We need a rotary transfer unit for hospital tube post: a station in the plant room that takes a carrier arriving on one line and sends it off on another. We build these to order, each for a single hospital, about a dozen a year. The usual job has eight lines coming down from above, five incoming and three outgoing. At the busy hour that means 300 carriers. Two carriers must be able to wait in each incoming line with the line itself closed off behind them. Hospitals add lines later, so the same frame should take at least four more.

The lines are 160 mm tube with a 3.2 mm wall. Each outgoing line also has a 110 mm PVC air pipe. Blowers give up to 0.3 bar and carriers travel at up to 6 m/s. A carrier is up to 400 mm long and weighs 5 kg full. Supply is 230 V, and the hospital's central controller talks CAN. The rooms have 3.2 m of clear height, and the fitters put the unit together there. It should stand inside a 2 m circle with any doors on it shut, and weigh no more than 500 kg because of the floors. Somebody will grab it from a ladder, so allow for 500 N sideways at the top. The room is kept locked and only technicians go in, but the unit must not be able to start again while one of them is inside.

We're a sheet metal and plastics workshop. We don't make moulds or dies for a job like this, and on site it's two fitters with a hoist. Parts that wear should come out without taking the whole thing down.

## Design

**What the numbers ask for**

300 carriers an hour is one every 12 s. Five kilos is easy to hold. The harder loads are the air, 0.3 bar on a shut 160 mm gate (0.03 N/mm² × π × 80² = 603 N), and the 500 N pull at the top. Carriers of 400 mm set the vertical spacing, and the tube spacing sets the diameter.

**One moving chamber or many**

A single chamber on a turning arm is the lightest answer. Each transfer would need four gate strokes of 2.7 s, about 3 s for the carrier to fall and rise, and two turns of 4 s. That makes 22 s, or 165 carriers an hour, so it loses.

A drum with a chamber at every place loads and sends at the same stop. Gate bodies are 188 mm wide at the tube axis. On a 480 mm radius, sixteen places leave them 191 mm, so the drum has sixteen chambers. Eight lines fill the front half, and the rear places are left for later lines.

**A floor that turns**

With a fixed floor under open chambers, sixteen full carriers would drag: 785 N × 0.25 × 0.48 m = 94 N m. I hang the floor disc on sixteen M6 studs under the drum instead, so the carriers ride. They stand on an 8 mm polyethylene track in eight parts. Between track and drum there is a 9 mm gap, which lets air in under a carrier that is being sucked up.

**Drum and frame**

The drum plates are 6.35 mm aluminium, 1,160 mm across, on 12.7 mm ribs, and the floor disc is 9.53 mm. In steel these three discs alone would add about 100 kg. The drum turns on two piloted flange bearings on a fixed 50.8 mm spindle. The pilot bores are routed in the same set-up as the chamber seats, so the chambers run true.

Two folded steel legs and a cross beam carry the spindle. With 450 kg at its middle, although the legs carry part of the deck, the beam sees 4.4 kN × 1.244 m / 4 = 1.37 kN m, about 115 N/mm² in S235. A 101.6 mm pipe in two parts, the lower with a welded socket, stands on the spindle. Together they carry two spiders of eight aluminium arms, one for the deck ring under the gates and one for the top ring that steadies the lines.

**Turning the drum**

The motor gives 0.8 N m. Through a 50:1 worm at 62 % and a 15 to 76 tooth chain at 96 %, that is 120 N m at 71°/s. Half a turn in 4 s needs 31 N m for an estimated 37 kg m². The sliding mouth rings take about another 31 and the bearings 1, so 63 N m in all.

The brake stops the worm dead, which would load chain and gears with the drum's 28 J. A slip clutch in the gearbox, set to 36 N m, lets the drum run on by less than 10°, and it then has to find its home hole again. Every move ends in the same direction, so play stays on one side. Funnels of 2.5 mm on both sides of the joint take the remaining error.

**Gates that leave room for carriers**

A hinged flap needs about 160 mm of tube below it. The lower two incoming gates stand 450 mm apart, so a flap would leave 290 mm for a 400 mm carrier. A sliding blade leaves 442 mm. Incoming lines get three gates: two carriers wait below the top one, which closes the line. Outgoing lines need two.

The blade is 8 mm acetal, and full air pressure bends it with about 4 N/mm². Its tail is the connecting rod of a 78 mm crank. Shut is the crank's dead centre, and the worm gearmotor holds it there. The worst seal drag, 69 N under a carrier with a rubber end, asks 69 N × 84 mm = 5.8 N m, or about 6.5 with friction, against 8 rated. Under full air the drag would be about 120 N and 10 N m, so gates move only with the air off.

**Letting air in behind the carrier**

The blower lifts the carrier out of the drum. Once it has passed a slotted tee, a valve opens the 110 mm pipe. The valve is a swinging stainless vane that turns 74°. Against 0.3 bar it needs 282 N × 95 mm × 0.2 = 5.4 N m, or 8 with dust at 0.3 friction. The motor is rated at 8, so dust uses up the reserve, all but the 11 that its current limit allows briefly. If the valve still sticks, it needs a stronger motor.

**Making a dozen a year**

Nothing has its own mould or die. Steel sheet parts are laser-cut and most are folded, drum plates and arms are laser-cut aluminium, and gate and valve bodies are milled from PVC plate so that the sawn pipes can be cemented into them. Mouth and seal rings are turned from polyethylene. Only the valve hood is printed, in nylon. Motors, bearings, chain, sensors and switchgear are bought.

**Power, cables and stopping**

Each column has one board under its middle gate. A board runs one motor at a time, so eight boards draw 8 × 1.5 = 12 A. With 17 A for the drum that is 29 A from a 31 A, 24 V supply. Cables from the lower and upper gates run to the boards in narrow ducts between the gates, and one bus cable links the boards and carries CAN. The drum has no wires.

Two stop buttons and a switch on the room's door cut the drives. The only reset button goes outside the room, so power returns only after the door is shut. A second person could still press it while a technician is in. So the door gets a trapped-key lock with four keys, and its contact lies in the button's circuit: everyone who goes in takes a key, and a press does nothing until all keys are back.

**Assembly and service**

Portal, spindle and drum come first, then the lower part of the post. The deck with its lower gates is lowered over it, and the upper part of the post is plugged in and bolted. The columns are stacked on the bench and stood on the deck, and the top spider follows. Post top plus hub length is 2.91 m, which leaves under 0.3 m for slings in a 3.2 m room. That can do for the top spider but not for the deck. Once down, the deck's hub ends 1.37 m below the post's top, so slings from one hook over a post in one piece would have to be longer than that. The post is therefore split at 1.2 m, just above the deck's hub. A turned plug, welded to the upper part, reaches 130 mm into the lower one, and an M12 bolt goes across both.

Mouth rings snap off sideways with the drum in place. Track parts draw out between the studs. With the cover off, a gate's motor comes away by three screws, and the chain opens at its link.

For a new seal a whole gate is drawn out sideways, once the sleeves at its ends are loosened and slid away. Under the top ring a sleeve can only go down, so the upper gate's cover comes off first. The middle gate brings the tube below it along, because the line sensor there stops the sleeve between them. The lowest gate follows the tube above it. Meanwhile a split collar on the line's stub, milled from PVC plate, stands on the top ring and carries what hangs there. With 500 N in its screw and friction of 0.2 it holds about 470 N, against 17 kg × 9.81 = 167 N for a whole column. PVC creeps, so the screw is tightened before a gate comes out. The collar is 20 mm high and the joint to the hospital's line needs 31 mm, so the stub ends 51 mm above the ring.

**Check against the brief**

- Lines, 160 mm and 110 mm: met, five in and three out.
- 300 carriers an hour: to be tested. With one motor at a time, four gate strokes, two of the valve and the carrier take about 16 s on an outgoing line, if the drum turns while the gates shut. That makes 220 stops an hour, so many must move more than one carrier. Each can load five and send three.
- Two waiting per incoming line, 400 mm long: met, 442 mm clear at the tighter place.
- 5 kg carriers: met at rest, where sixteen make 785 N on sixteen M6 studs, with the floor's weight about 3.4 N/mm² in each, against 240 for the softest class. The shock of a carrier landing on a shut blade or on the track is to be tested.
- 0.3 bar: blade and vane strength met, with 4 N/mm² in acetal that yields near 60 and about 6 in stainless steel that yields near 200; seal leakage, wear and the valve's opening with dust in it to be tested.
- 6 m/s: to be tested. The tee's slots should cost about 9 mbar.
- Four more lines: met for places, missed for power and for loaded weight. The frame has eight spare places, two of them blocked until the stop stations move. Twelve boards would draw 18 A, over the bus's 15 A breaker, so an extension needs a second 24 V supply with its own breaker, for 4 × 1.5 = 6 A, switched by the same contactor so that the stop buttons and the door cut it too.
- Height: met standing, 2.52 m. Fitting with one hoist: met for the deck, which needs 1.2 + 0.4 = 1.6 m and slings; over a post in one piece it would need 2.91 + 1.37 = 4.3 m. The top spider needs 2.91 m, to be tried in a 3.2 m room.
- 2 m circle: met, 1.7 m with the box door shut.
- 500 kg: met on paper for the empty unit. The estimate is 375 kg and the parts may come nearer 415, to be weighed. Sixteen full carriers in the drum and ten waiting would bring that to about 545 kg, so the floor must be checked for it. To stay within the 500, the controller holds the unit to the carriers that its weighed mass leaves room for, at 415 kg (500 − 415) / 5 = 17, which may slow the busy hour. Four more lines, at an estimated 17 kg each for gates, tubes and fittings, would leave room for only three, so the floor must be cleared for more than 500 kg before an extension.
- 500 N at the top: to be tested for sway. The post sees 18 N/mm² and its joint 24 at the bolt's holes, and the plug's 0.2 mm of play lets the top sway another 2 mm. The spindle's 44 mm foot would see about 146 if the legs gave no help at the deck, plus about 50 from the columns' own weight, 8 × 17 = 136 kg standing 0.31 m forward. Ten waiting carriers add 16, which makes 212 against a yield of about 215 for S235 this thick, so the foot can't do it alone. How much the legs take, and what is left for the foot and its weld, must be worked out before release and checked in the same test; if it is too much, the foot must be thicker. Standing loose, the unit would tip: 500 N × 2.51 m = 1.26 kN m, against 375 kg × 9.81 × 0.2 m = 0.74 kN m, because the columns pull the centre of mass forward. So the fitters anchor each foot to the floor with two M12 anchors, of which the rear ones see about 0.5 kN each.
- No restart with someone inside: met for everyone who takes a key. Power returns only with the door shut, all keys back in its lock and a press on the button outside. Missed for someone who follows through the open door without a key, whom the lock can't see: the reset circuit needs a presence sensor, which isn't in the model yet. Until then that person has to lock off the mains isolator first.
- 230 V and CAN: met, 810 W / 230 V = 3.5 A before losses on a 6.3 A fuse, and an M12 coupling for CAN.
- Wear parts: met for mouth rings, track, motors, gate seals and valve seals. A gate comes out sideways for its seal, while the collar on the stub carries the column; a valve draws out of its sleeve once its air pipe is off. The drum's bearings stay in: rated 35 kN and loaded with about 3, they last (35 / 3)³ = 1,600 million turns, against 1 million a year.

**Mouths still without covers**

The drum's mouths are open at the empty places, with only the locked room to guard them: missed. At each empty place a sheet cover, screwed to the frame and not to the turning drum, must keep hands out of them until a line is added. How to hang the covers has to be worked out. The drum is in the way of screws from below, and some of the arms' holes there already hold the drive and its cable. The cover beside the right leg must also come away by itself, because the mouth ring of the line over that leg is drawn out there.

The model that follows doesn't have these covers or the presence sensor yet. Both hold up its release, and so does the open question of the spindle's foot. The second 24 V supply is part of every order for more lines.

design.py (build123d, millimetres) builds the pieces and their assembly, and ends with product, the parts list, where each made piece names the folder of its shop programs. Its other words: bodies: what moves as one, the first standing still; joins: how the copies of a body hold; joints: a tree, each at 0 in the pose drawn; loops: pins that close a linkage; couples: gears, screws, belts and cables; cables: drawn only; order: each copy with the way it comes from, and how far; show: about six seconds of the product at work; carries: the load of its use; yearly: how many are made in a year; spec: the ratings, loads, sizes and flows of such a product; drives: what moves each axis; tools: tool points with their payload. Part 1 of 5:

FILE: design.py
"""Rotary transfer unit of a pneumatic tube system: a drum of sixteen chambers under eight gated tube columns."""
import math
from collections import namedtuple

from build123d import *


# ---- Tubes and places. Bearings count from the front toward the right; in a bay's frame x points outward.
TUBE_D = 160  # line port: 160 mm pneumatic conveying tube
TUBE_WALL = 3.2
BORE = TUBE_D - 2 * TUBE_WALL
AIR_D = 110  # air port: 110 mm PVC pipe
CEMENT_GAP = 0.5  # on the diameter of a socket: sawn pipe is up to 0.4 over its size, and the cement fills the rest
PLATE_SOCKET, GATE_SOCKET, VALVE_SOCKET, DECK_SOCKET = 6, 7, 12, 11.5  # each pipe butts on a lip; 0.3 bar shears its cement with 0.2 N/mm2
LEAD_IN = 0.5
EDGE_BREAK, BRUSHED_BREAK, POLISHED_BREAK = 0.5, 0.3, 0.2  # on cut edges that a hand meets: routed, brushed before the powder, polished
PLACES = 16
STEP = 360 / PLACES
PITCH_R = 480
# The eight rear places are empty, as the frame allows
LINES = [(-3.5, "queue"), (-2.5, "queue"), (-1.5, "air"), (-0.5, "queue"), (0.5, "queue"), (1.5, "air"), (2.5, "air"), (3.5, "queue")]
SHELVED = (-3.5, -2.5, 3.5)  # places whose upper gate carries a shelf
PORTAL = 3.5 * STEP
CLEAR = {3: 3.4, 4: 4.5, 5: 5.5, 6: 6.6, 8: 9, 10: 11, 12: 13, 14: 15}
COARSE = {3: 0.5, 4: 0.7, 5: 0.8, 6: 1, 8: 1.25, 10: 1.5, 12: 1.75, 14: 2}
SUNK_D = {3: 6.8, 4: 9.1, 6: 13.6}  # countersinks for ISO 10642 heads

# ---- Portal
HEAVY_T, LEG_T, THIN_T = 4.76, 3.42, 1.52
LEG_X, LEG_W, LEG_DEPTH = 647, 280, 45
LEG_Z0, LEG_Z1 = 70, 748
NEST_PLAY = 1.5  # of a leg in beam and head: 0.3 for the powder and 0.5 for each channel's bends
NEST_W = LEG_W + NEST_PLAY
SHIM_L, SHIM_W = 36, 30  # one is picked for the gap at each bolt and pushed in from outside, so that the bolt clamps through solid metal
LEG_BEVEL, LEG_BEVEL_ANGLE = 2, 20  # on top of the flanges, to lead the head on
LEG_BEVEL_Z = LEG_Z1 - LEG_BEVEL / math.tan(math.radians(LEG_BEVEL_ANGLE))
LEG_BOLT_X = 622
BEAM_BOLT_Z, HEAD_BOLT_Z = (88, 178), (648, 733)
LEG_HOLE_D, LEG_HOLE_Z = 40, 590
TOE_Y, TOE_Z0, TOE_Z1 = 340, 50, 92
FOOT_TOP, FOOT_SHOULDER_Y, FOOT_DEPTH = 303, 154, 46
FOOT_BOLT_Z = (130, 275)
FOOT_BOLTS = [(z, y) for z in FOOT_BOLT_Z for y in (-75, 75)]
FOOT_WINDOW = (FOOT_BOLT_Z[1] - 10, 0, 30, 50)  # through foot and leg: up, across, high, wide
LEVELLER_X, LEVELLER_Y = 624, 312
ANCHOR_Y = 240  # holes for the M12 floor anchors that are set on site
SOLE_HOLES = [side * y for y in (ANCHOR_Y, LEVELLER_Y) for side in (-1, 1)]
LEVELLER_D, LEVELLER_H, LEVELLER_STUD = 50, 28, 50
BEAM_X = 640
BEAM_Z = TOE_Z0 + HEAVY_T
BEAM_EDGE = [(320, 121), (355, 107)]  # its flanges stay 6 under the turning disc, and further out under the disc's studs
EAR_X, EAR_KNEE, EAR_TOP = 574, 163, 195
HEAD_X, HEAD_KNEE, HEAD_Z0, HEAD_NOTCH_R = 530, 700, 630, 84
RAIL_W, RAIL_H, RAIL_WALL, RAIL_L, RAIL_Z = 50.8, 101.6, 3.18, 236, 368
RAIL_BOLTS = [(y, RAIL_Z + z) for y in (-100, 100) for z in (-28, 28)]
SPACER_D, SPACER_WALL, SPACER_PLAY = 15.88, 3.18, 0.3  # inside the rail, so that its bolts clamp through solid metal

# ---- Spindle
SPINDLE_D, SPINDLE_L = 50.8, 770
SPINDLE_FOOT_D, SPINDLE_FOOT_L, SPINDLE_FOOT_PLAY = 44, 7, 0.6  # its shoulder stands on the plate, as the collar does; welded from below
SPINDLE_SEAT = 51
BASE_SIDE, BASE_T, BASE_BOLT = 260, 12.7, 100
BASE_Z = BEAM_Z + HEAVY_T
SPINDLE_Z = BASE_Z + BASE_T - SPINDLE_FOOT_L
SPINDLE_TOP = SPINDLE_Z + SPINDLE_L

# ---- Drum
DRUM_R, DRUM_T = 580, 6.35
DRUM_FLOOR, DRUM_TOP = 160, 640
RIB_H = DRUM_TOP - DRUM_T - DRUM_FLOOR
RIB_T, RIB_RAIL, RIB_POST = 12.7, 85, 32
RIB_IN, RIB_CORE, RIB_BRACE, RIB_KNEE = 115, 40, 55, 420
RIB_SCREW_R = (RIB_IN + RIB_CORE / 2, DRUM_R - RIB_POST / 2)
LOW_RIB_R, LOW_SCREW_R = (380, 572), (400, 555)
RIB_TAP, RIB_DRILL = 16, 20
SEAT_D, SEAT_DEPTH, CHAMBER_PLAY = TUBE_D + 0.8, 3, 0.8
CHAMBER_L = RIB_H + 2 * SEAT_DEPTH - CHAMBER_PLAY
WINDOW_R, WINDOW_WEB, WINDOW_FILLET = (160, 310), 60, 20
FLAG_R, FLAG_W, FLAG_CORNER, INDEX_R = (345, 410), 72, 6, 366  # a window between each two chambers leaves 42 mm free round the index switch
HOME_D, HOME_R = 32, 323
FUNNEL = 2.5  # on both sides of the plane where chamber and drop tube meet
SENSOR_BAY = 90  # on an arm that the deck ring holds fast
UCF_D, UCF_PCD, UCF_HOLE, UCF_FLANGE, UCF_HUB, UCF_HEIGHT = 165, 138, 16, 14, 104, 28  # piloted flange unit UCFC210-32
UCF_PILOT, UCF_PILOT_L, PILOT_PLAY = 110, 12, 0.05  # the pilots centre both plates and the chain wheel
PILOT_SEAT, PILOT_CUT = UCF_PILOT + PILOT_PLAY, UCF_PILOT - 4
UCF_RING_D, UCF_RING_Z, UCF_RING_L, UCF_SET_Z = 62.5, -9, 51.6, 42.6
UCF_SET_ANGLES = (0, 90)
UCF_BOLTS = [(UCF_PCD / 2, STEP + 90 * k) for k in range(4)]
COLLAR_L = DRUM_FLOOR + UCF_RING_Z - BASE_Z - BASE_T  # sets the drum's height under the drop tubes
MOUTH_D, MOUTH_H, MOUTH_LIP, MOUTH_BORE = 182, 12, 3.5, TUBE_D + 0.3
MOUTH_GAP = TUBE_D - 4  # in the back of the ring's collar; about 30 N spring it over the tube
MOUTH_WAYS = {-3.5: STEP / 2, 2.5: -STEP / 2, 3.5: 90}  # a ring works with its gap inward and is drawn off outward; these are turned first, to pass a leg
SPONGE_D, SPONGE_W, SPONGE_H, SPONGE_SQUEEZED = TUBE_D, 3, 6, 4.2

# ---- Floor disc: it hangs on studs under the low ribs and turns with the drum, so the carriers ride and nothing drags them
DISC_D, DISC_T, DISC_PILLAR = 1170, 9.53, 17
DISC_TOP = DRUM_FLOOR - DRUM_T - DISC_PILLAR
DISC_Z = DISC_TOP - DISC_T
DISC_STUD_L, DISC_STUD_IN = 55, 13
CENTRE_HOLE = 70
TRACK_R, TRACK_T = (380, 580), 8  # the carriers land and stand on it
TRACK_PARTS, TRACK_GAP, TRACK_BEVEL, TRACK_SCREW_R = PLACES // 2, 14, 1, (392, 568)  # a worn part is drawn out between the pillars

# ---- Drum drive: a chain, which opens at its connecting link and so comes off the spindle
CHAIN_PITCH, ROLLER_D, CHAIN_INSIDE, CHAIN_W, CHAIN_H, LINKS = 9.525, 6.35, 5.72, 10.73, 8.26, 104  # 06B-1
BIG_TEETH, SMALL_TEETH, TOOTH_T, TOOTH_TIP = 76, 15, 5.3, 1.95
BIG_R, SMALL_R = (CHAIN_PITCH / 2 / math.sin(math.pi / n) for n in (BIG_TEETH, SMALL_TEETH))
SPROCKET_HUB, SPROCKET_L, SPROCKET_SCREW_Z, WHEEL_SPACER = 34, 25, 15, 10
SPACER_RIM, SPACER_BORE, SPACER_SEAT, SPACER_PILOT = 174, 58, 6.2, 5
WHEEL_Z = DRUM_TOP + WHEEL_SPACER
GUARD_CORNERS, GUARD_H, GUARD_PLAY = [(310, 0), (310, 70), (75, 135), (-56, 135), (-135, 56), (-135, 0)], 29.5, 2
GUARD_PILLARS, GUARD_PILLAR_L = [(70, 90), (285, 62)], 80
DRIVE_BAY = 157.5
GEARBOX_H, GEARBOX_W, GEARBOX_IN, GEARBOX_OUT, WORM_OFFSET = 76, 100, 72, 50, 40
GEARBOX_HOLE = 26.5
DRIVE_D, DRIVE_L, BRAKE_L = 70, 125, 55
DRIVE_SHAFT, DRIVE_KEY = 18, 6
TENSION = 10
MOTOR_PLATE = [(50, 105), (280, 134), (325, 60)]
BRACKET_T, BRACKET_W, BRACKET_R, BRACKET_Z = 3.04, 40, (165, 304, 382), 660
INDEX_D, INDEX_L, INDEX_GAP = 12, 45, 2
CLIP_D, CLIP_T, CLIP_W, CLIP_REACH, CLIP_BAYS = 12, 0.8, 12.7, 15, (135, 180)
COUPLING_D, COUPLING_L, COUPLING_REACH = 15, 44, 17  # M12 coupling for the line to the central controller

# ---- Post, spiders and rings
DECK_Z, TOP_RING_Z = 763, 2130
RING_T, RING_R = 30, (385, 580)
SEAM_GAP = 0.3
STUB_PLAY = 0.6
STUB_COLLAR_R, STUB_COLLAR_T, STUB_COLLAR_GAP = 92, 20, 4  # it stands on the top ring and carries the column while a gate is out
STUB_LUG_X, STUB_LUG_END, STUB_LUG_Y = 100, 108, 12
STUB_JOINT = 31  # left above the collar for the joint to the hospital's line
ARM_T, ARM_H, ARM_IN, ARM_SHOULDER, ARM_KNEE = 12.7, 360, 61, 85, 420
ARM_WINDOW, ARM_FILLET = [(100, 40), (345, 40), (100, 282)], 6
ARM_HUB_R, ARM_FITTING_R = 75, (180, 290)
ARM_TAP, ARM_DRILL = 18, 22
POST_D, POST_WALL = 101.6, 5.7  # 3 1/2 inch pipe
HUB_D, HUB_WALL, HUB_LIP = 120.65, 7.94, 8  # 4 3/4 x 5/16 inch tube
HUB_DISC_D, HUB_DISC_T, WELD_GAP = 180, 9.53, 0.15
HUB_DROP = HUB_DISC_T + HUB_LIP
HUB_L = ARM_H + 2 * HUB_DROP
PIN_UP = 32  # cross bolt above an arm's lower edge
PIN_BAY = STEP
JACKS = [(45 + 90 * k, z) for z in (PIN_UP, ARM_H - PIN_UP) for k in range(4)]  # screws that centre and level a spider on the post
JACK_L = 20
GRIPS, GRIP_Z, GRIP_L = (90, 180), 13, 35  # screws that lock the post on the spindle against the drive's torque
POST_SOCKET_L, POST_SPIGOT, POST_SOCKET_DEPTH = 135, 10, 115
POST_Z = SPINDLE_TOP - POST_SOCKET_DEPTH
POST_L = 1655  # both parts together
POST_SPLIT = 1200  # just above the deck's hub, so that one hook can lift the deck over the lower part
SPLIT_D, SPLIT_PLAY, SPLIT_L, SPLIT_RIM, SPLIT_BORE, SPLIT_BOLT_Z = 92, 0.2, 130, 15, 78, 1170
STRAP_T, STRAP_END, STRAP_WAIST = 6.35, 13, 20

# ---- Drive hub of gates and valves: keyed to the motor's shaft, it runs in the housing and turns crank or vane by a hexagon
SHAFT_D, SHAFT_KEY, KEY_FROM, KEY_PLAY = 10, 3, 2.5, 0.1  # DIN 6885 key 3 x 3, which bears over 18 mm
MOTOR_BOSS, MOTOR_BOSS_L, SHAFT_SHOULDER = 18, 2, 12
JOURNAL_D, JOURNAL_PLAY, DRIVE_HUB_D, DRIVE_HUB_L, DRIVE_HUB_ROOM = 20, 0.1, 24, 18.5, 25
HEX_FLATS, HEX_L, HEX_PRESS, HEX_PLAY, HEX_CHAMFER = 17, 4.76, 0.04, 0.05, (2, 0.7)  # tight in a crank; a vane floats on it and lies flat on its seal

# ---- Gate: z = 0 is the top of the blue body
LOWER_GATE_Z, QUEUE_GATE_Z, AIR_GATE_Z, UPPER_GATE_Z = 865, 1315, 1470, 1950
MIDDLE_Z = {"queue": QUEUE_GATE_Z, "air": AIR_GATE_Z}
HOUSING_T, PLATE_T = 20, 12
GATE_T = HOUSING_T + PLATE_T
GATE_END, GATE_END_Y, GATE_WAIST_Y, GATE_SHOULDER = 265, 72, 94, 70
GATE_HEEL, GATE_CORNER = [(-95, 60), (-78, 78.5)], 3
MOUNT_HOLES = [(x, side * y) for x, y in ((-76, 60), (70, 90)) for side in (-1, 1)]
END_HOLES = [(218, -71), (218, 71)]
DOWEL_D, DOWEL_L, DOWEL_HOLE, DOWEL_DEPTH = 4, 12, 4.1, 6.2  # shut in between two blind holes
GATE_DOWELS = [(250, 65), (-88, -45)]
GATE_TAP, GATE_DRILL = 14.7, 16.4
JOINT_UP, JOINT_DOWN = 135, GATE_T + 51  # where the tubes butt
BLADE_R, BLADE_T, TRAVEL, PLAY = 80, 8, 158, 0.3
TAIL_L, TAIL_R, TAIL_FILLET = 94, 11, 10  # the blade is the crank's connecting rod; all that lies in the bore is plain
OVERRUN, LANE_END, LANE_W, LANE_R = 2, 258, 106, 8  # the pocket goes on past the open blade, and has a lane for its tail
HEADROOM = 0.1  # over a blade, which runs PLAY above its plate
POCKET_DEPTH = PLAY + BLADE_T + HEADROOM
CEILING = HOUSING_T - POCKET_DEPTH
BLADE_Z = -HOUSING_T + PLAY
CRANK_R, CRANK_ASIDE, CRANK_BOSS, CRANK_END, CRANK_T = 78, 40, 15, 8, HEX_L
CRANK_AT = (math.sqrt((TAIL_L + CRANK_R) ** 2 - CRANK_ASIDE ** 2), -CRANK_ASIDE)  # the shut gate is its dead centre
CRANK_Z = PLAY - CEILING  # the hub's collar holds it there, over the blade
ROOF, CRANK_CLEAR, CRANK_OVERRUN = 5.5, 1, 4  # over and round the crank's room, and degrees past both ends of its swing
CRANK_PIN, CRANK_PIN_L, CRANK_PIN_PRESS, CRANK_PIN_PLAY = 6, 12, 0.03, 0.1
GATE_SHAFT_OUT = 20.5
MAGNET_D, MAGNET_H, MAGNET_PLAY, CRANK_MAGNET_R = 6, 3, 0.1, 60  # it lies under one switch when the gate is shut, and under the other when it is open
SWITCH_D, SWITCH_L, SWITCH_NUT = 8, 25, (13, 4)
SEAL_RIM, SEAL_H, SEAL_FLANGE, SEAL_RAMP, SEAL_PLAY = 5, 4, 3.3, 1, 0.4
SEAL_SINK = 0.1  # then the ring's foot stands on the plate and carries blade, carrier and air
SEAL_ROOM = SEAL_H + SEAL_SINK - PLAY
SEAL_CORD, SEAL_REBATE, SEAL_FOOT_IN = 2.5, 1.6, 1  # soft sponge, squeezed a third: it lifts the ring with 45 N, against 26 N of air on the flange
GASKET, GASKET_OUT, GASKET_BEND, GROOVE_W, GROOVE_DEPTH = 2, 3.4, 10, 2.38, 1.3
WORM_BOX, WORM_END, WORM_CAN, WORM_TAP, WORM_TURN = (65, 48, 38), 21, (37, 57), 8, 120
WORM_THREADS = [(x, y) for x in (-15, 38) for y in (-18, 18)]
GATE_FLANGE_T = 9.53  # the hub reaches up into it; a motor comes off with it, by three screws from outside
GATE_FLANGE_CORNERS = [(-39, -32), (39, -32), (39, -8), (26, 46), (-18, 101), (-31, 101), (-45, 24)]  # about the crank's axis
GATE_FLANGE_SCREWS = [(-32, -23), (32, -23), (-23, 92)]  # all three stand beside the crank's room
O_RING, O_RING_DEPTH, GATE_O_RING, VALVE_O_RING = 1.5, 1.15, 28, 38  # under the flanges
TERMINAL, GATE_TERMINAL_AT, VALVE_TERMINAL_AT = (30, 18, 12), (232, 34), (0, 76)
COVER_PILLAR_L, COVER_PILLAR_AT, COVER_NOTCH_R = 75, (185, 0), 80.6  # one bright screw in the middle holds a cover
COVER_H = GATE_FLANGE_T + COVER_PILLAR_L + THIN_T
COVER_CORNERS = [(258, 66), (76, 91.5), (48.5, 66)]
BUSH_AT, BUSH_HOLE, BUSH_FLATS = (108, 48), 11.1, 10  # strain relief bushing for a 6 mm cable
TRAY_PILLARS = [(x, y) for x in (140, 240) for y in (-50, 50)]
PILLAR_STUD, TRAY_TAP, TRAY_DRILL = 8, 9.2, 10.6
DECK_PILLAR = LOWER_GATE_Z - GATE_T - DECK_Z - RING_T
DECK_STUD_L, DECK_STUD_IN = 35, 13
DROP_Z = DRUM_TOP + MOUTH_LIP + SPONGE_SQUEEZED

# ---- Trays, ducts, sleeves
TRAY_X, TRAY_W, TRAY_H = (110, 277), 150, 37
TRAY_PILLAR_L, SHELF_PILLAR_L = 40, 15
TRAY_WINDOWS = [(-11, 19, 29, 16), (50, 20, 38, 18)]  # across, up, wide, high
TRAY_HOLE_D, TRAY_HOLE_Z, TRAY_HOLE_ACROSS = 4.5, 28, (0, -55, 0)  # one in each wall
BOARD_X, BOARD_W, BOARD_T, BOARD_SPACER = (116, 272), 138, 1.6, 8
BOARD_Z = -GATE_T - TRAY_PILLAR_L - BOARD_T
TRAY_Z = BOARD_Z - BOARD_SPACER - THIN_T
BOARD_PLUGS = {"bus out": -56, "drop sensor": -37, "line sensor": -25, "upper": -8, "lower": 12, "middle": 32, "bus in": 56}
PEG_D, PEG_IN = 3, 4.6  # Molex Micro-Fit 3.0 sockets
PEGS_APART = {"bus out": 7.7, "upper": 4.7, "lower": 4.7, "middle": 4.7, "bus in": 7.7}
SHELF_X, SHELF_W, SHELF_T = (100, 262), 144, 3.04
SHELF_Z = -GATE_T - SHELF_PILLAR_L - SHELF_T
DUCT_W, DUCT_DEPTH, DUCT_WALL, DUCT_R, DUCT_TAPE, DUCT_PLAY = 18, 15, 1.2, 548, 0.1, 0.7
DUCT_Z0, DUCT_Z1 = 847, UPPER_GATE_Z
DUCT_SLOT = (50, 10)
DUCT_SLOT_Z = {"lower": 1000, **{kind: z + BOARD_Z + 6 for kind, z in MIDDLE_Z.items()}}
DUCT_HOLE_D, DUCT_HOLE_Z = 4.5, range(1540, DUCT_Z1, 85)
SLEEVE_L, AIR_SLEEVE_L, SLEEVE_T, SLEEVE_BEND = 70, 50, 0.91, 1.2
SLEEVE_GAP, SLEEVE_FLAT, LUG_L, LUG_HOLE, LUG_EDGE = 5.6, 1.2, 14, 7.5, 13
LUG_TURN = 62
EYE_W, EYE_H, EYE_DEPTH, EYE_DROP, DROP_EYE_Z = 22, 18, 16, 147, 666
EYE_WINDOW, GATE_EYE_Z, GATE_EYE_TURN, TEE_EYE_Z = 8, 55, -30, 2025  # through the grey tube: over each blade, and above each tee's slots
BAND_H, BAND_T = 38, 1
GATE_CABLE, COIL_X, COIL_R, COIL_WAVE, COIL_TURNS, COIL_RISE = 6, 182, 66, 6, 4.75, 4  # spare length, which lies on the covers
HANK_PLACE = 2.5  # here it hangs beside the middle gate's tray
TIE_W, TIE_T, TIE_HEAD = 3.6, 1.1, (6, 6.5, 4.5)

# ---- Air branch and valve: the valve's z points outward along the branch, its y up
TEE_L = 305
TOP_JOINT = UPPER_GATE_Z + JOINT_UP
TEE_Z = TOP_JOINT - TEE_L
AIR_Z = TEE_Z + TEE_L / 2
STUB_TOP = TOP_RING_Z + RING_T + STUB_COLLAR_T + STUB_JOINT
TEE_SLOTS = [(-36, 62), (-18, 90), (0, 98), (18, 90), (36, 62)]  # across, long
TEE_SLOT_W = 12
SADDLE_D, SADDLE_X, SADDLE_BLANK = 122, 110, 76
SADDLE_RIM, SADDLE_T, SADDLE_BLEND, SADDLE_GAP = 140, 4, 7.94, 0.2
SADDLE_BORE = 100  # hollow bar 140 x 100
BRANCH_X, BRANCH_JOINT, VALVE_X, AIR_END = 82, 142, 175, 335
SWING_R, SWING = 95, 74
PIVOT = (-SWING_R * math.cos(math.radians(SWING / 2)), SWING_R * math.sin(math.radians(SWING / 2)))
PARKED = (0, 2 * PIVOT[1])
VALVE_R, VALVE_NOSE_R = 70, 27
VANE_R, VANE_BOSS = 55, 14  # the pocket keeps the vane's boss in place when its motor is drawn off
VANE_STOCK, VANE_T = 4.76, 4.2  # ground on both faces to within 0.02
VANE_HEADROOM = 0.2  # with the seal ring on its foot the vane has 0.3 of play, against 0.17 that vane, pocket, ring and room stray together
VANE_OVERRUN = 0.8  # degrees that the pocket goes on past both ends of the swing
VALVE_POCKET = PLAY + VANE_T + VANE_HEADROOM
VALVE_CEILING = HOUSING_T - VALVE_POCKET
VALVE_SCREW_IN, VALVE_GASKET_IN = 4.5, 9.3  # from the body's edge
VALVE_LOBE_SCREWS, VALVE_DOWEL_ANGLES = (SWING / 2, 96, 155), (-66, 126)
VALVE_TAP, VALVE_DRILL = 14.5, 16
VALVE_MOTOR_D, VALVE_MOTOR_L, VALVE_PCD, VALVE_SHAFT_OUT = 36, 72, 28, 22.5
VALVE_HUB_SEAT = CRANK_Z - BLADE_Z  # depth of the step that the hub's collar stands on
VALVE_FLANGE_T, VALVE_FLANGE_R, VALVE_EAR, VALVE_EAR_R, VALVE_EAR_TURN = 3.04, 23, 28, 7, 105
FLANGE_TAP, FLANGE_DRILL = 10.2, 11.6
VANE_MAGNET_R = 40  # it lies under one switch when the vane is shut, and under the other when it is open
HOOD_R, HOOD_BASE, HOOD_H, HOOD_WALL, HOOD_FILLET = 50, (-51, 64, 47), 40, 2.5, 9
HOOD_LOBE_R, HOOD_LOBE_H, HOOD_LOBE_L = 11.5, 32, 30
HOOD_SCREW, HOOD_WELL, HOOD_TAP, HOOD_DRILL = (0, 136), 9, 10.7, 12.1
HOOD_PORT_Z, HOOD_PORT_D = 7, 8

# ---- Power box: its x runs along the leg, its y up, its z outward
BOX_X = LEG_X + RAIL_W
BOX_W, BOX_H, BOX_DEPTH, BOX_Z = 280, 255, 122, 170
LOUVRES, LOUVRE_PITCH, LOUVRE_SIZE, LOUVRE_AT = 4, 17, (44, 9), (50, 235)
BOX_SLITS, BOX_SLIT = [(159, 93), (159, 105)], (14, 3.5)  # in the front wall: up and outward; high and wide
DOOR_DEPTH, DOOR_GAP, DOOR_OPEN = 13, 1, 90
HINGE_D, HINGE_L, HINGE_PIN, HINGE_Y = 10, 50, 6, (45, 210)
HINGE_AT = (-BOX_W / 2 - HINGE_D / 2, BOX_DEPTH + DOOR_GAP / 2)
LOCK_AT, LOCK_D, LOCK_FLAT, LOCK_L, CAM_L = (110, BOX_H / 2), 19, 16, 20, 35
SUPPLY, SUPPLY_AT, SUPPLY_STEP = (237, 100, 41), (16, 92), 17
SUPPLY_HOLES = [(SUPPLY_AT[0] + x, SUPPLY_AT[1] + y) for x in (-75, 75) for y in (-25, 25)]
DRIVER, DRIVER_AT, DRIVER_HOLE = (28, 100, 60), (127, 66), 39
DIN_L, DIN_Y, DIN_HOLE = 180, 203, 84  # 35 mm top-hat rail
BOX_STUDS, DOOR_STUD = [(-DIN_HOLE, DIN_Y), (DIN_HOLE, DIN_Y), (-118, 35)], (-100, 35)  # the last two earth the box and the door
SWITCHGEAR = {"Logic supply": (-58, 40, 90), "Fuse block": (-19, 36, 62), "Safety relay": (11, 22.5, 100), "Contactor": (46, 45, 80)}  # place, wide, deep
GLANDS, GLAND_Z, GLAND_D, GLAND_FLATS, GLAND_H = (-120, -80, -40, 0, 40), 62, 20, 25, 27
RESET_GLAND = (-20, 98)  # for the lead to the room's door
GLAND_HOLES = [(x, GLAND_Z) for x in GLANDS] + [RESET_GLAND]

# ---- Stop station, one behind the head of each leg: its y points up, its z to the rear
STATION_X, STATION_Z = 592, 808
STATION, STATION_BASE, STATION_WALL, STATION_CORNER = (68, 68, 53), 27, 2.5, 5
STATION_HOLES = [(x, y) for x in (-20, 20) for y in (-24, 24)]
STOP_HOLE, STOP_COLLAR = 22.3, (29.5, 11)
STOP_STRIP = 15  # round the bolts that hold its bracket

# ---- Reset station and door switch. On site the station goes on the wall outside the plant room, at the door's window, and the switch on the door's frame.
# Until then both lie behind the unit, at the end of 12 m of coiled lead
RESET_AT, DOOR_SWITCH_AT, DOOR_SWITCH = (-40, 660), (-310, 660), (88, 25, 13)
RESET_CONTACT = (10, 18, 38)  # the splices of the door switch's cores beside it are not drawn
LEAD_COIL_AT, LEAD_COIL_R, LEAD_TURNS = (240, 510), 150, 11
KEY_LOCK_AT, KEY_LOCK = (-190, 660), (50, 140, 60)  # it goes on the room's door, and lies between the two until then

Sheet = namedtuple("Sheet", "t r base flaps")
Flap = namedtuple("Flap", "start end leaf way", defaults=(1,))
LOW = (Align.CENTER, Align.CENTER, Align.MIN)
HIGH = (Align.CENTER, Align.CENTER, Align.MAX)


# ================================================================ helpers
def polar(r, angle):
    return r * math.cos(math.radians(angle)), r * math.sin(math.radians(angle))


def bay(bearing, r=0, z=0):
    return Rot(0, 0, bearing - 90) * Pos(r, 0, z)


def mirrored(half):
    """An outline from its half on the +y side."""
    return [(x, -y) for x, y in half] + half[::-1]


def seam_point(x, y):
    """A point in a column's frame, as seen from the seam on its side."""
    r, angle = math.hypot(PITCH_R + x, y), math.degrees(math.atan2(abs(y), PITCH_R + x))
    return polar(r, STEP / 2 - angle)


def beside(centre, r, angle):
    x, y = polar(r, angle)
    return centre[0] + x, centre[1] + y


STRAP_HOLES = [seam_point(x, y) for x, y in MOUNT_HOLES[1::2]]
UCF_HOLES = [polar(UCF_PCD / 2, 45 + 90 * k) for k in range(4)]


def chain_span():
    span = BIG_R + SMALL_R
    for _ in range(40):
        lean = math.asin((BIG_R - SMALL_R) / span)
        span = CHAIN_PITCH * (LINKS - BIG_TEETH * (0.5 + lean / math.pi) - SMALL_TEETH * (0.5 - lean / math.pi)) / (2 * math.cos(lean))
    return span, math.degrees(lean)


SPAN, LEAN = chain_span()
CHAIN_RUN = SPAN * math.cos(math.radians(LEAN)) / CHAIN_PITCH  # in pitches


def bore_holes(plane, points, d, depth):
    """Flat-bottomed holes that go into the piece from a plane."""
    with Locations(plane), Locations(*points):
        Cylinder(d / 2, depth, align=HIGH, mode=Mode.SUBTRACT)


def tapped(plane, points, m, depth, drill):
    bore_holes(plane, points, m, depth)
    bore_holes(plane, points, m - COARSE[m], drill)


def countersunk(plane, points, m):
    with Locations(plane), Locations(*points):
        Cone(m / 2, SUNK_D[m] / 2, (SUNK_D[m] - m) / 2, align=HIGH, mode=Mode.SUBTRACT)


def lead_in(plane, d):
    with Locations(plane):
        Cone(d / 2 - LEAD_IN, d / 2 + LEAD_IN, 2 * LEAD_IN, align=HIGH, mode=Mode.SUBTRACT)


def break_outline(piece, size):
    """Round both end faces of an extrusion along z."""
    faces = piece.faces().sort_by(Axis.Z)
    chamfer(faces[0].outer_wire().edges() + faces[-1].outer_wire().edges(), size)


def above(z):
    return Plane.XY.offset(z)


def below(z):
    """The plane of an underside, for features that go up into it; x and y keep their meaning through under()."""
    return Plane((0, 0, z), x_dir=(1, 0, 0), z_dir=(0, 0, -1))


def under(points):
    return [(x, -y) for x, y in points]


def tube(d, wall, length):
    with BuildPart() as piece:
        with BuildSketch():
            Circle(d / 2)
            Circle(d / 2 - wall, mode=Mode.SUBTRACT)
        extrude(amount=length)
    return piece.part


def turned(profile):
    with BuildPart() as piece:
        with BuildSketch(Plane.XZ):
            Polygon(*profile, align=None)
        revolve(axis=Axis.Z)
    return piece.part


def plate(outline, t):
    with BuildPart() as piece:
        extrude(outline, amount=t, dir=(0, 0, 1))
    return piece.part


def shape(corners, holes=(), radius=0):
    """A polygon with round holes (x, y, d)."""
    area = sum(a[0] * b[1] - a[1] * b[0] for a, b in zip(corners, corners[1:] + corners[:1]))
    with BuildSketch() as face:
        Polygon(*(corners if area > 0 else corners[::-1]), align=None)
        if radius:
            fillet(face.vertices(), radius)
        for x, y, d in holes:
            with Locations((x, y)):
                Circle(d / 2, mode=Mode.SUBTRACT)
    return face.sketch


def oblong(x0, x1, y0, y1):
    return [(x0, y0), (x1, y0), (x1, y1), (x0, y1)]


def brushed_leaf(leaf, t):
    """Its edges are broken, but not the root, round holes, or the inner side of its ends, which lies in a seam."""
    with BuildPart() as wall:
        extrude(leaf, amount=t, dir=(0, 0, 1))
        levels, box = wall.edges().group_by(Axis.Z), leaf.bounding_box()
        inner = [edge for edge in levels[0] if box.min.X + t < edge.center().X < box.max.X - t]
        chamfer([edge for edge in [*inner, *levels[-1]] if edge.center().Y > BRUSHED_BREAK and not edge.is_closed], BRUSHED_BREAK)
    return wall.part


def folded(sheet, brushed=False):
    """A base with flaps folded square to it. The base lies left of each flap's root; a leaf is drawn along its root and up from the bend.
    brushed: the cut edges of a pan or channel are broken, all but screw holes and the insides of seams."""
    t, r = sheet.t, sheet.r
    with BuildPart() as piece:
        extrude(sheet.base, amount=t, dir=(0, 0, 1))
        if brushed:
            roots = [(Vector(*flap.start) + Vector(*flap.end)) / 2 for flap in sheet.flaps]
            cuts = [edge for edge in piece.edges().group_by(Axis.Z)[0] if all((edge.center() - root).length > t for root in roots)]
            chamfer([edge for edge in cuts if not edge.is_closed or 2 * edge.radius > CLEAR[14]], BRUSHED_BREAK)
        for flap in sheet.flaps:
            start, end = Vector(*flap.start), Vector(*flap.end)
            along = (end - start).normalized()
            out = Vector(along.Y, -along.X, 0)
            centre = start + Vector(0, 0, t + r if flap.way > 0 else -r)
            with BuildSketch(Plane(start, x_dir=along, z_dir=out)) as section:
                Rectangle((end - start).length, t, align=Align.MIN)
                if brushed:
                    chamfer(section.vertices().group_by(Axis.Y)[0], BRUSHED_BREAK)
            revolve(axis=Axis(centre, -along * flap.way), revolution_arc=90)
            wall = Plane(centre + out * (r if flap.way > 0 else r + t), x_dir=along, z_dir=out * flap.way)
            if brushed:
                add(wall * brushed_leaf(flap.leaf, t))
            else:
                extrude(wall * flap.leaf, amount=t, dir=out * flap.way)
    return piece.part


def pan(t, r, corners, height, edges, cuts=None, seam=0.2):
    """A sheet pan: walls on the named edges of a polygon, with round reliefs and closed seams where two walls meet.
    cuts: for the base and for each wall, a face to take out, drawn from the middle of the wall's edge and from the pan's outer face."""
    cuts, count, flaps = cuts or {}, len(corners), []
    ways = [(Vector(*corners[(k + 1) % count]) - Vector(*corners[k])).normalized() for k in range(count)]
    shared = [k for k in edges if (k - 1) % count in edges]
    for k in edges:
        after = (k + 1) % count
        back = [t if j in shared else 0 for j in (k, after)]
        wide = [t + r * math.tan(math.radians(ways[j].get_angle(ways[j - 1])) / 2) - seam if j in shared else 0 for j in (k, after)]
        start, end = Vector(*corners[k]) + ways[k] * back[0], Vector(*corners[after]) - ways[k] * back[1]
        length = (end - start).length
        with BuildSketch() as leaf:
            Polygon(*oblong(-wide[0], length + wide[1], 0, height - t - r), align=None)
            if k in cuts:
                add(Pos((length + back[1] - back[0]) / 2, -t - r) * cuts[k], mode=Mode.SUBTRACT)
        flaps.append(Flap((start.X, start.Y), (end.X, end.Y), leaf.sketch))
    with BuildSketch() as base:
        add(shape(corners, [(*corners[k], 2 * t) for k in shared]))
        if "base" in cuts:
            add(cuts["base"], mode=Mode.SUBTRACT)
    return Sheet(t, r, base.sketch, flaps)


def openings(rounds=(), windows=(), radius=1):
    """Round holes (x, y, d) and windows (x, y, wide, high)."""
    with BuildSketch() as cut:
        for x, y, d in rounds:
            with Locations((x, y)):
                Circle(d / 2)
        for x, y, wide, high in windows:
            with Locations((x, y)):
                RectangleRounded(wide, high, radius)
    return cut.sketch


def tangents(c1, r1, c2, r2):
    """The four points where the outer tangents touch two circles."""
    way = math.degrees(math.atan2(c2[1] - c1[1], c2[0] - c1[0]))
    side = math.degrees(math.acos((r1 - r2) / math.dist(c1, c2)))
    return [(c[0] + polar(r, way + s * side)[0], c[1] + polar(r, way + s * side)[1]) for c, r, s in ((c1, r1, -1), (c2, r2, -1), (c2, r2, 1), (c1, r1, 1))]


def keyed(d, key, play=0):
    """Section of a shaft with its DIN 6885 key toward +x, or of the bore that takes it."""
    with BuildSketch() as section:
        Circle(d / 2 + play / 10)
        Rectangle(d / 2 + 0.4 * key + play, key + play / 5, align=(Align.MIN, Align.CENTER))
    return section.sketch


def hex_face(flats):
    """With a corner toward +x."""
    with BuildSketch() as section:
        RegularPolygon(flats / 2, 6, major_radius=False)
    return section.sketch


def lever(boss, reach, end):
    """About its pivot, with the far end toward +x."""
    with BuildSketch() as outline:
        Circle(boss)
        add(round_face((reach, 0), 2 * end))
        Polygon(*tangents((0, 0), boss, (reach, 0), end), align=None)
    return outline.sketch


def swept(pivot, boss, reach, end, angles):
    """All that such a lever covers as it swings from the first angle to the second."""
    with BuildSketch() as outline:
        with BuildLine():
            low, high = (tangents(pivot, boss, beside(pivot, reach, a), end) for a in angles)
            rim = [beside(pivot, reach + end, a) for a in angles]
            Line(low[0], low[1])
            RadiusArc(low[1], rim[0], -end)
            RadiusArc(rim[0], rim[1], -reach - end)
            RadiusArc(rim[1], high[2], -end)
            Line(high[2], high[3])
            RadiusArc(high[3], low[0], -boss)
        make_face()
    return outline.sketch


def round_face(centre, d):
    with BuildSketch() as face:
        with Locations(centre):
            Circle(d / 2)
    return face.sketch


def strip_along(line, width):
    """A strip along a closed line, which is given as a function of its offset."""
    with BuildSketch() as strip:
        add(line(width / 2))
        add(line(-width / 2), mode=Mode.SUBTRACT)
    return strip.sketch


def o_ring_line(centre, bore):
    return lambda out=0: round_face(centre, bore + O_RING + 2 * out)


def two_flats(d, across):
    with BuildSketch() as section:
        Circle(d / 2)
        Rectangle(2 * d, across, mode=Mode.INTERSECT)
    return section.sketch


def radial(angle, r, z):
    """A place on a cylinder about z, with its own z pointing outward."""
    return Rot(0, 0, angle) * Pos(r, 0, z) * Location(Plane.YZ)


# ================================================================ portal
def foot_sheet():
    """x is height, y runs fore and aft; the flanges fold toward the drum."""
    bend = 2 * HEAVY_T
    half = [(FOOT_TOP, FOOT_SHOULDER_Y - bend), (TOE_Z1 - HEAVY_T, TOE_Y - bend), (TOE_Z0 + bend, TOE_Y - bend)]
    bolts = openings([(z, y, CLEAR[10]) for z, y in FOOT_BOLTS], [FOOT_WINDOW], 3)
    return pan(HEAVY_T, HEAVY_T, mirrored(half)[::-1], FOOT_DEPTH, range(5), {"base": bolts}, seam=0.4)


def make_foot():
    with BuildPart() as foot:
        add(folded(foot_sheet(), brushed=True))
        sole = Plane((TOE_Z0, 0, LEG_X + HEAVY_T - LEVELLER_X), x_dir=(0, 1, 0), z_dir=(-1, 0, 0))
        bore_holes(sole, [(y, 0) for y in SOLE_HOLES], CLEAR[12], HEAVY_T)
    return foot.part


def channel(t, base, x0, x1, half, leaf, holes):
    """A base with a flange along each side; leaf and holes are given as x and distance from the base's outer face."""
    flaps = []
    for side, root in ((1, x0), (-1, x1)):
        face = shape([(side * (x - root), h - 2 * t) for x, h in leaf], [(side * (x - root), h - 2 * t, d) for x, h, d in holes])
        flaps.append(Flap((root, -side * half), (x0 + x1 - root, -side * half), face))
    return Sheet(t, t, base, flaps)


def leg_sheet():
    """x is height; the flanges fold toward the drum."""
    half = LEG_W / 2 - 2 * LEG_T
    holes = [(z, y, CLEAR[10]) for z, y in FOOT_BOLTS] + [(z, y, CLEAR[8]) for y, z in RAIL_BOLTS] + [(LEG_HOLE_Z, 0, LEG_HOLE_D)]
    bolts = [(z, LEG_X - LEG_BOLT_X, CLEAR[10]) for z in BEAM_BOLT_Z + HEAD_BOLT_Z]
    with BuildSketch() as web:
        add(shape(oblong(LEG_Z0, LEG_Z1, -half, half)))
        add(openings(holes, [FOOT_WINDOW], 3), mode=Mode.SUBTRACT)
    return channel(LEG_T, web.sketch, LEG_Z0, LEG_Z1, half, oblong(LEG_Z0, LEG_Z1, 2 * LEG_T, LEG_DEPTH), bolts)


def make_leg():
    with BuildPart() as leg:
        add(folded(leg_sheet(), brushed=True))
        with BuildSketch():
            for side in (-1, 1):
                add(shape([(LEG_BEVEL_Z, side * LEG_W / 2), (LEG_Z1, side * LEG_W / 2), (LEG_Z1, side * (LEG_W / 2 - LEG_BEVEL))]))
        extrude(amount=LEG_DEPTH, mode=Mode.SUBTRACT)
    return leg.part


def beam_sheet():
    half = NEST_W / 2 - HEAVY_T
    ear = [*BEAM_EDGE, (EAR_X, BEAM_EDGE[-1][1]), (EAR_X, EAR_KNEE), (LEG_X - LEG_DEPTH, EAR_TOP), (BEAM_X, EAR_TOP), (BEAM_X, BEAM_Z + 2 * HEAVY_T)]
    leaf = [(x, z - BEAM_Z) for x, z in ear] + [(-x, z - BEAM_Z) for x, z in ear[::-1]]
    bolts = [(side * LEG_BOLT_X, z - BEAM_Z, CLEAR[10]) for side in (-1, 1) for z in BEAM_BOLT_Z]
    base = shape(oblong(-BEAM_X, BEAM_X, -half, half), [(x, y, CLEAR[10]) for x, y in BASE_BOLTS])
    return channel(HEAVY_T, base, -BEAM_X, BEAM_X, half, leaf, bolts)


def make_cross_beam():
    return folded(beam_sheet())


BASE_BOLTS = oblong(-BASE_BOLT, BASE_BOLT, -BASE_BOLT, BASE_BOLT)
HEAD_TOP = DECK_Z - STRAP_T


def head_sheet():
    """The saddle on a leg that carries the deck ring; z points down."""
    half = NEST_W / 2 - LEG_T
    holes = [(PITCH_R, 0, 2 * HEAD_NOTCH_R)] + [(PITCH_R + x, y, CLEAR[6]) for x, y in MOUNT_HOLES[2:]]
    cheek = [(HEAD_X, HEAD_TOP - 2 * LEG_T), (HEAD_X, HEAD_KNEE), (LEG_X - LEG_DEPTH - 5, HEAD_Z0), (BEAM_X, HEAD_Z0), (BEAM_X, HEAD_TOP - 2 * LEG_T)]
    bolts = [(LEG_BOLT_X, HEAD_TOP - z, CLEAR[10]) for z in HEAD_BOLT_Z]
    return channel(LEG_T, shape(oblong(HEAD_X, BEAM_X, -half, half), holes), HEAD_X, BEAM_X, half, [(x, HEAD_TOP - z) for x, z in cheek], bolts)


def make_leg_head():
    return folded(head_sheet())


def spindle_plate_outline():
    half = BASE_SIDE / 2
    return shape(oblong(-half, half, -half, half), [(0, 0, SPINDLE_FOOT_D + SPINDLE_FOOT_PLAY)] + [(x, y, CLEAR[10]) for x, y in BASE_BOLTS], 15)


def make_spindle_plate():
    return plate(spindle_plate_outline(), BASE_T)


def pin_hole(z):
    with Locations((0, 0, z)):
        Cylinder(CLEAR[12] / 2, 2 * HUB_D, rotation=(0, 90, 0), mode=Mode.SUBTRACT)


SPINDLE_PIN_Z = DECK_Z + PIN_UP - SPINDLE_Z


def make_spindle():
    with BuildPart() as spindle:
        Cylinder(SPINDLE_FOOT_D / 2, SPINDLE_FOOT_L, align=LOW)
        with Locations((0, 0, SPINDLE_L)):
            Cylinder(SPINDLE_D / 2, SPINDLE_L - SPINDLE_FOOT_L, align=HIGH)
        chamfer(spindle.edges().group_by(Axis.Z)[-1], 2)
        chamfer(spindle.edges().group_by(Axis.Z)[0], 2 * LEAD_IN)
        pin_hole(SPINDLE_PIN_Z)
    return spindle.part


def make_spindle_collar():
    r0, r1, c = SPINDLE_SEAT / 2, UCF_RING_D / 2, LEAD_IN
    return turned([(r0 + c, 0), (r1, 0), (r1, COLLAR_L - c), (r1 - c, COLLAR_L), (r0 + c, COLLAR_L), (r0, COLLAR_L - c), (r0, c)])


TRACK_ANGLES = [k * 360 / TRACK_PARTS for k in range(TRACK_PARTS)]
TRACK_SCREWS = [polar(r, angle) for angle in TRACK_ANGLES for r in TRACK_SCREW_R]


def floor_disc_outline():
    with BuildSketch() as floor:
        Circle(DISC_D / 2)
        Circle(CENTRE_HOLE / 2, mode=Mode.SUBTRACT)
    return floor.sketch


def make_floor_disc():
    with BuildPart() as floor:
        extrude(floor_disc_outline(), amount=DISC_T)
        break_outline(floor, EDGE_BREAK)
        bore_holes(above(DISC_T), TRACK_SCREWS, CLEAR[4], DISC_T)
        bore_holes(above(DISC_T), LOW_SCREWS, CLEAR[6], DISC_T)
    return floor.part


def track_outline():
    """About the drum's axis, with its middle toward +x."""
    with BuildSketch() as part:
        Circle(TRACK_R[1])
        Circle(TRACK_R[0], mode=Mode.SUBTRACT)
        for side in (-1, 1):
            with Locations(Rot(0, 0, side * 180 / TRACK_PARTS) * Pos(0, side * (TRACK_R[1] - TRACK_GAP / 2))):
                Rectangle(4 * TRACK_R[1], 2 * TRACK_R[1], mode=Mode.SUBTRACT)
        fillet(part.vertices(), 3)
    return part.sketch


def make_wear_track():
    with BuildPart() as track:
        extrude(track_outline(), amount=TRACK_T)
        chamfer(track.edges().group_by(Axis.Z)[-1], TRACK_BEVEL)
        bore_holes(above(TRACK_T), [(r, 0) for r in TRACK_SCREW_R], 4, TRACK_T)
    return track.part


# ================================================================ drum
CHAMBERS = [polar(PITCH_R, (k + 0.5) * STEP) for k in range(PLACES)]
TALL_SCREWS = [polar(r, 2 * k * STEP) for k in range(PLACES // 2) for r in RIB_SCREW_R]
LOW_SCREWS = [polar(r, (2 * k + 1) * STEP) for k in range(PLACES // 2) for r in LOW_SCREW_R]


def drum_plate_outline(holes):
    with BuildSketch() as face:
        Circle(DRUM_R)
        add(openings([(0, 0, PILOT_CUT)] + [(*p, BORE) for p in CHAMBERS] + [(*polar(*p), CLEAR[14]) for p in UCF_BOLTS] + holes), mode=Mode.SUBTRACT)
    return face.sketch


def bottom_plate_outline():
    inner, outer = WINDOW_R
    edge = lambda x: x * math.tan(math.radians(STEP)) - WINDOW_WEB / 2 / math.cos(math.radians(STEP))
    window = shape(mirrored([(inner, edge(inner)), (outer - WINDOW_FILLET, edge(outer - WINDOW_FILLET))]), radius=WINDOW_FILLET)
    with BuildSketch() as face:
        add(drum_plate_outline([(*p, CLEAR[6]) for p in TALL_SCREWS + LOW_SCREWS]))
        with PolarLocations(0, PLACES // 2, STEP):
            add(window, mode=Mode.SUBTRACT)
    return face.sketch


def index_window():
    """About the drum's axis, toward +x."""
    return shape([(FLAG_R[0], -FLAG_W / 2), (FLAG_R[1], 0), (FLAG_R[0], FLAG_W / 2)], radius=FLAG_CORNER)


def top_plate_outline():
    """Closed under the chain guard; sixteen index windows, and a home hole half a step from them, for the inductive switches."""
    window = index_window()
    with BuildSketch() as face:
        add(drum_plate_outline([(*polar(HOME_R, STEP / 2), HOME_D)]))
        with PolarLocations(0, PLACES):
            add(window, mode=Mode.SUBTRACT)
    return face.sketch


def drum_seats(face):
    """The chambers' seats and the bearing's pilot bore, all cut in one set-up."""
    bore_holes(face, CHAMBERS, SEAT_D, SEAT_DEPTH)
    bore_holes(face, [(0, 0)], PILOT_SEAT, DRUM_T)
    lead_in(face, PILOT_SEAT)


def make_drum_bottom_plate():
    with BuildPart() as piece:
        extrude(bottom_plate_outline(), amount=DRUM_T)
        break_outline(piece, EDGE_BREAK)
        drum_seats(above(DRUM_T))
    return piece.part


def make_drum_top_plate():
    with BuildPart() as piece:
        extrude(top_plate_outline(), amount=DRUM_T)
        break_outline(piece, EDGE_BREAK)
        chamfer([edge for edge in piece.edges().group_by(Axis.Z)[-1] if not edge.is_closed], EDGE_BREAK)  # the index windows
        drum_seats(below(0))
        with Locations(above(DRUM_T)), Locations(*CHAMBERS):
            Cone(BORE / 2 - LEAD_IN, BORE / 2 + FUNNEL, FUNNEL + LEAD_IN, align=HIGH, mode=Mode.SUBTRACT)
        bore_holes(above(DRUM_T), TALL_SCREWS, CLEAR[6], DRUM_T)
        countersunk(above(DRUM_T), TALL_SCREWS, 6)
    return piece.part


def edge_plane(y, t, way):
    """The middle of a plate's level edge, looking out along way."""
    return Plane((0, y, t / 2), x_dir=(1, 0, 0), z_dir=(0, way, 0))


def tall_rib_outline():
    core, post = RIB_IN + RIB_CORE, DRUM_R - RIB_POST
    with BuildSketch() as rib:
        Polygon((RIB_IN, 0), (DRUM_R, 0), (DRUM_R, RIB_H), (post, RIB_H), (post, RIB_RAIL), (RIB_KNEE, RIB_RAIL), (core, RIB_H), (RIB_IN, RIB_H), align=None)
        fillet(rib.vertices().filter_by(lambda v: abs(v.Y - RIB_RAIL) < 0.1), ARM_FILLET)
        peak = RIB_RAIL + (RIB_H - RIB_RAIL) * (1 - RIB_BRACE / (RIB_KNEE - core))
        add(shape([(core, RIB_RAIL), (RIB_KNEE - RIB_BRACE, RIB_RAIL), (core, peak)], radius=2 * ARM_FILLET), mode=Mode.SUBTRACT)
    return rib.sketch


def make_tall_rib():
    with BuildPart() as rib:
        extrude(tall_rib_outline(), amount=RIB_T)
        break_outline(rib, EDGE_BREAK)
        for y, way in ((0, -1), (RIB_H, 1)):
            tapped(edge_plane(y, RIB_T, way), [(r, 0) for r in RIB_SCREW_R], 6, RIB_TAP, RIB_DRILL)
    return rib.part


def low_rib_outline():
    return shape(oblong(*LOW_RIB_R, 0, RIB_RAIL), radius=2)


def make_low_rib():
    with BuildPart() as rib:
        extrude(low_rib_outline(), amount=RIB_T)
        tapped(edge_plane(0, RIB_T, -1), [(r, 0) for r in LOW_SCREW_R], 6, RIB_TAP, RIB_DRILL)
    return rib.part


def make_chamber():
    return tube(TUBE_D, TUBE_WALL, CHAMBER_L)

def make_mouth_ring():
    """Bevelled to ride over the chambers' mouths. Its collar is open toward -x, so it snaps on and off the drop tube sideways, under the sponge."""
    r0, r1, r2, c = BORE / 2, MOUTH_BORE / 2, MOUTH_D / 2, LEAD_IN
    with BuildPart() as ring:
        add(turned([(r0, FUNNEL), (r0 + FUNNEL, 0), (r2 - 2 * c, 0), (r2, 2 * c), (r2, MOUTH_H - 2 * c), (r2 - 2 * c, MOUTH_H), (r1 + c, MOUTH_H), (r1, MOUTH_H - c), (r1, MOUTH_LIP), (r0, MOUTH_LIP)]))
        with Locations((0, 0, MOUTH_LIP)):
            Box(MOUTH_D, MOUTH_GAP, MOUTH_H, align=(Align.MAX, Align.CENTER, Align.MIN), mode=Mode.SUBTRACT)
    return ring.part


# ================================================================ post, spiders, rings
POST_BORE = POST_D - 2 * POST_WALL
POST_TUBE_Z = POST_Z + POST_SOCKET_L
UPPER_POST_Z = POST_SPLIT + SPLIT_RIM


def make_post_socket():
    r, spigot, c = POST_D / 2, POST_BORE / 2 - 0.1, 2 * LEAD_IN
    seat, flange, top = SPINDLE_SEAT / 2, DECK_Z - HUB_DROP - POST_Z, POST_SOCKET_L + POST_SPIGOT
    with BuildPart() as socket:
        add(turned([(seat + c, 0), (HUB_D / 2, 0), (HUB_D / 2, flange), (r, flange), (r, POST_SOCKET_L), (spigot, POST_SOCKET_L), (spigot, top - c), (spigot - c, top), (0, top),
                    (0, POST_SOCKET_DEPTH), (seat, POST_SOCKET_DEPTH), (seat, c)]))
        pin_hole(DECK_Z + PIN_UP - POST_Z)
        for angle in GRIPS:
            bore_holes(Plane(radial(angle, HUB_D / 2, GRIP_Z)), [(0, 0)], 12, HUB_D / 2 - seat + 2)
    return socket.part


def make_post_tube():
    """The lower part. Its upper end is bored out for the plug, and masked there from the paint."""
    length = POST_SPLIT - POST_TUBE_Z
    with BuildPart() as post:
        add(tube(POST_D, POST_WALL, length))
        bore_holes(above(length), [(0, 0)], SPLIT_D, SPLIT_L + 5)
        lead_in(above(length), SPLIT_D)
        pin_hole(SPLIT_BOLT_Z - POST_TUBE_Z)
    return post.part


def make_post_plug():
    """z = 0 is the shoulder that stands on the lower tube; below it the plug is masked from the paint."""
    r, plug, spigot, bore = POST_D / 2, (SPLIT_D - SPLIT_PLAY) / 2, POST_BORE / 2 - 0.1, SPLIT_BORE / 2
    top, c = SPLIT_RIM + POST_SPIGOT, 2 * LEAD_IN
    with BuildPart() as piece:
        add(turned([(bore, -SPLIT_L), (plug - c, -SPLIT_L), (plug, c - SPLIT_L), (plug, 0), (r, 0), (r, SPLIT_RIM), (spigot, SPLIT_RIM),
                    (spigot, top - c), (spigot - c, top), (bore, top)]))
        pin_hole(SPLIT_BOLT_Z - POST_SPLIT)
    return piece.part


def make_upper_post_tube():
    with BuildPart() as post:
        add(tube(POST_D, POST_WALL, POST_TUBE_Z + POST_L - UPPER_POST_Z))
        pin_hole(TOP_RING_Z + PIN_UP - UPPER_POST_Z)
    return post.part


def make_hub_tube():
    with BuildPart() as hub:
        add(tube(HUB_D, HUB_WALL, HUB_L))
        break_outline(hub, BRUSHED_BREAK)
        pin_hole(HUB_DROP + PIN_UP)
        for angle, z in JACKS:
            bore_holes(Plane(radial(angle, HUB_D / 2, HUB_DROP + z)), [(0, 0)], 8, 2 * HUB_WALL)
    return hub.part


HUB_HOLES = [polar(ARM_HUB_R, 2 * k * STEP) for k in range(PLACES // 2)]


def hub_disc_outline():
    with BuildSketch() as face:
        Circle(HUB_DISC_D / 2)
        Circle(HUB_D / 2 + WELD_GAP, mode=Mode.SUBTRACT)
    return face.sketch


def make_hub_disc():
    """Tacked to the tube with the arms screwed between the discs, then welded."""
    with BuildPart() as piece:
        extrude(hub_disc_outline(), amount=HUB_DISC_T)
        bore_holes(above(HUB_DISC_T), HUB_HOLES, CLEAR[6], HUB_DISC_T)
    return piece.part


ARM_HOLES = [ARM_HUB_R, *ARM_FITTING_R, *(r for r, _ in STRAP_HOLES)]


def arm_outline():
    """The inner corners are cut back for the hub's weld beads."""
    c = HUB_LIP
    with BuildSketch() as arm:
        Polygon((ARM_IN + c, 0), (RING_R[1], 0), (RING_R[1], RING_T), (ARM_KNEE, RING_T), (ARM_SHOULDER, ARM_H), (ARM_IN + c, ARM_H), (ARM_IN, ARM_H - c), (ARM_IN, c), align=None)
        add(shape(ARM_WINDOW, radius=ARM_FILLET), mode=Mode.SUBTRACT)
    return arm.sketch


def make_spider_arm():
    with BuildPart() as arm:
        extrude(arm_outline(), amount=ARM_T)
        tapped(edge_plane(0, ARM_T, -1), [(r, 0) for r in ARM_HOLES], 6, ARM_TAP, ARM_DRILL)
        tapped(edge_plane(ARM_H, ARM_T, 1), [(ARM_HUB_R, 0)], 6, ARM_TAP, ARM_DRILL)
    return arm.part


def segment_outline():
    """One place of a ring, about its tube's axis. The arm lies on the -y side; turned over, it serves the other hand."""
    with BuildSketch() as segment:
        with Locations((-PITCH_R, 0)):
            Circle(RING_R[1])
            Circle(RING_R[0], mode=Mode.SUBTRACT)
        for side, gap in ((-1, ARM_T / 2 + SEAM_GAP / 2), (1, SEAM_GAP)):
            with Locations(Pos(-PITCH_R, 0) * Rot(0, 0, side * STEP / 2) * Pos(0, side * (RING_R[1] - gap))):
                Rectangle(4 * RING_R[1], 2 * RING_R[1], mode=Mode.SUBTRACT)
        fillet(segment.vertices(), 1.5)
    return segment.sketch


def segment(passage, bore, socket, hole):
    with BuildPart() as piece:
        extrude(segment_outline(), amount=RING_T)
        bore_holes(above(RING_T), [(0, 0)], passage, RING_T)
        bore_holes(above(RING_T), MOUNT_HOLES, hole, RING_T)
        for face in (above(RING_T), below(0)):
            if socket:
                bore_holes(face, [(0, 0)], bore, socket)
            lead_in(face, bore)
    return piece.part


def make_deck_segment():
    """The drop tube is cemented against the lip in its middle; the lower gate's spigot slides in from above."""
    return segment(BORE, TUBE_D + CEMENT_GAP, DECK_SOCKET, CLEAR[6])


def make_top_segment():
    return segment(TUBE_D + STUB_PLAY, TUBE_D + STUB_PLAY, 0, 6)


STRAP_SCREWS = [(r, side * y) for r, y in STRAP_HOLES for side in (-1, 0, 1)]


def strap_outline():
    (inner, inner_y), (outer, outer_y) = STRAP_HOLES
    e, waist = STRAP_END, STRAP_WAIST / 2
    return shape(mirrored([(inner - e, inner_y + e), (inner + e - 3, inner_y + e), (inner + 3 * e, waist), (outer - 4 * e, waist), (outer - e, outer_y + e), (outer + e, outer_y + e)]), radius=4)


def make_ring_strap():
    with BuildPart() as strap:
        extrude(strap_outline(), amount=STRAP_T)
        bore_holes(below(0), STRAP_SCREWS, CLEAR[6], STRAP_T)
        countersunk(below(0), STRAP_SCREWS, 6)
    return strap.part
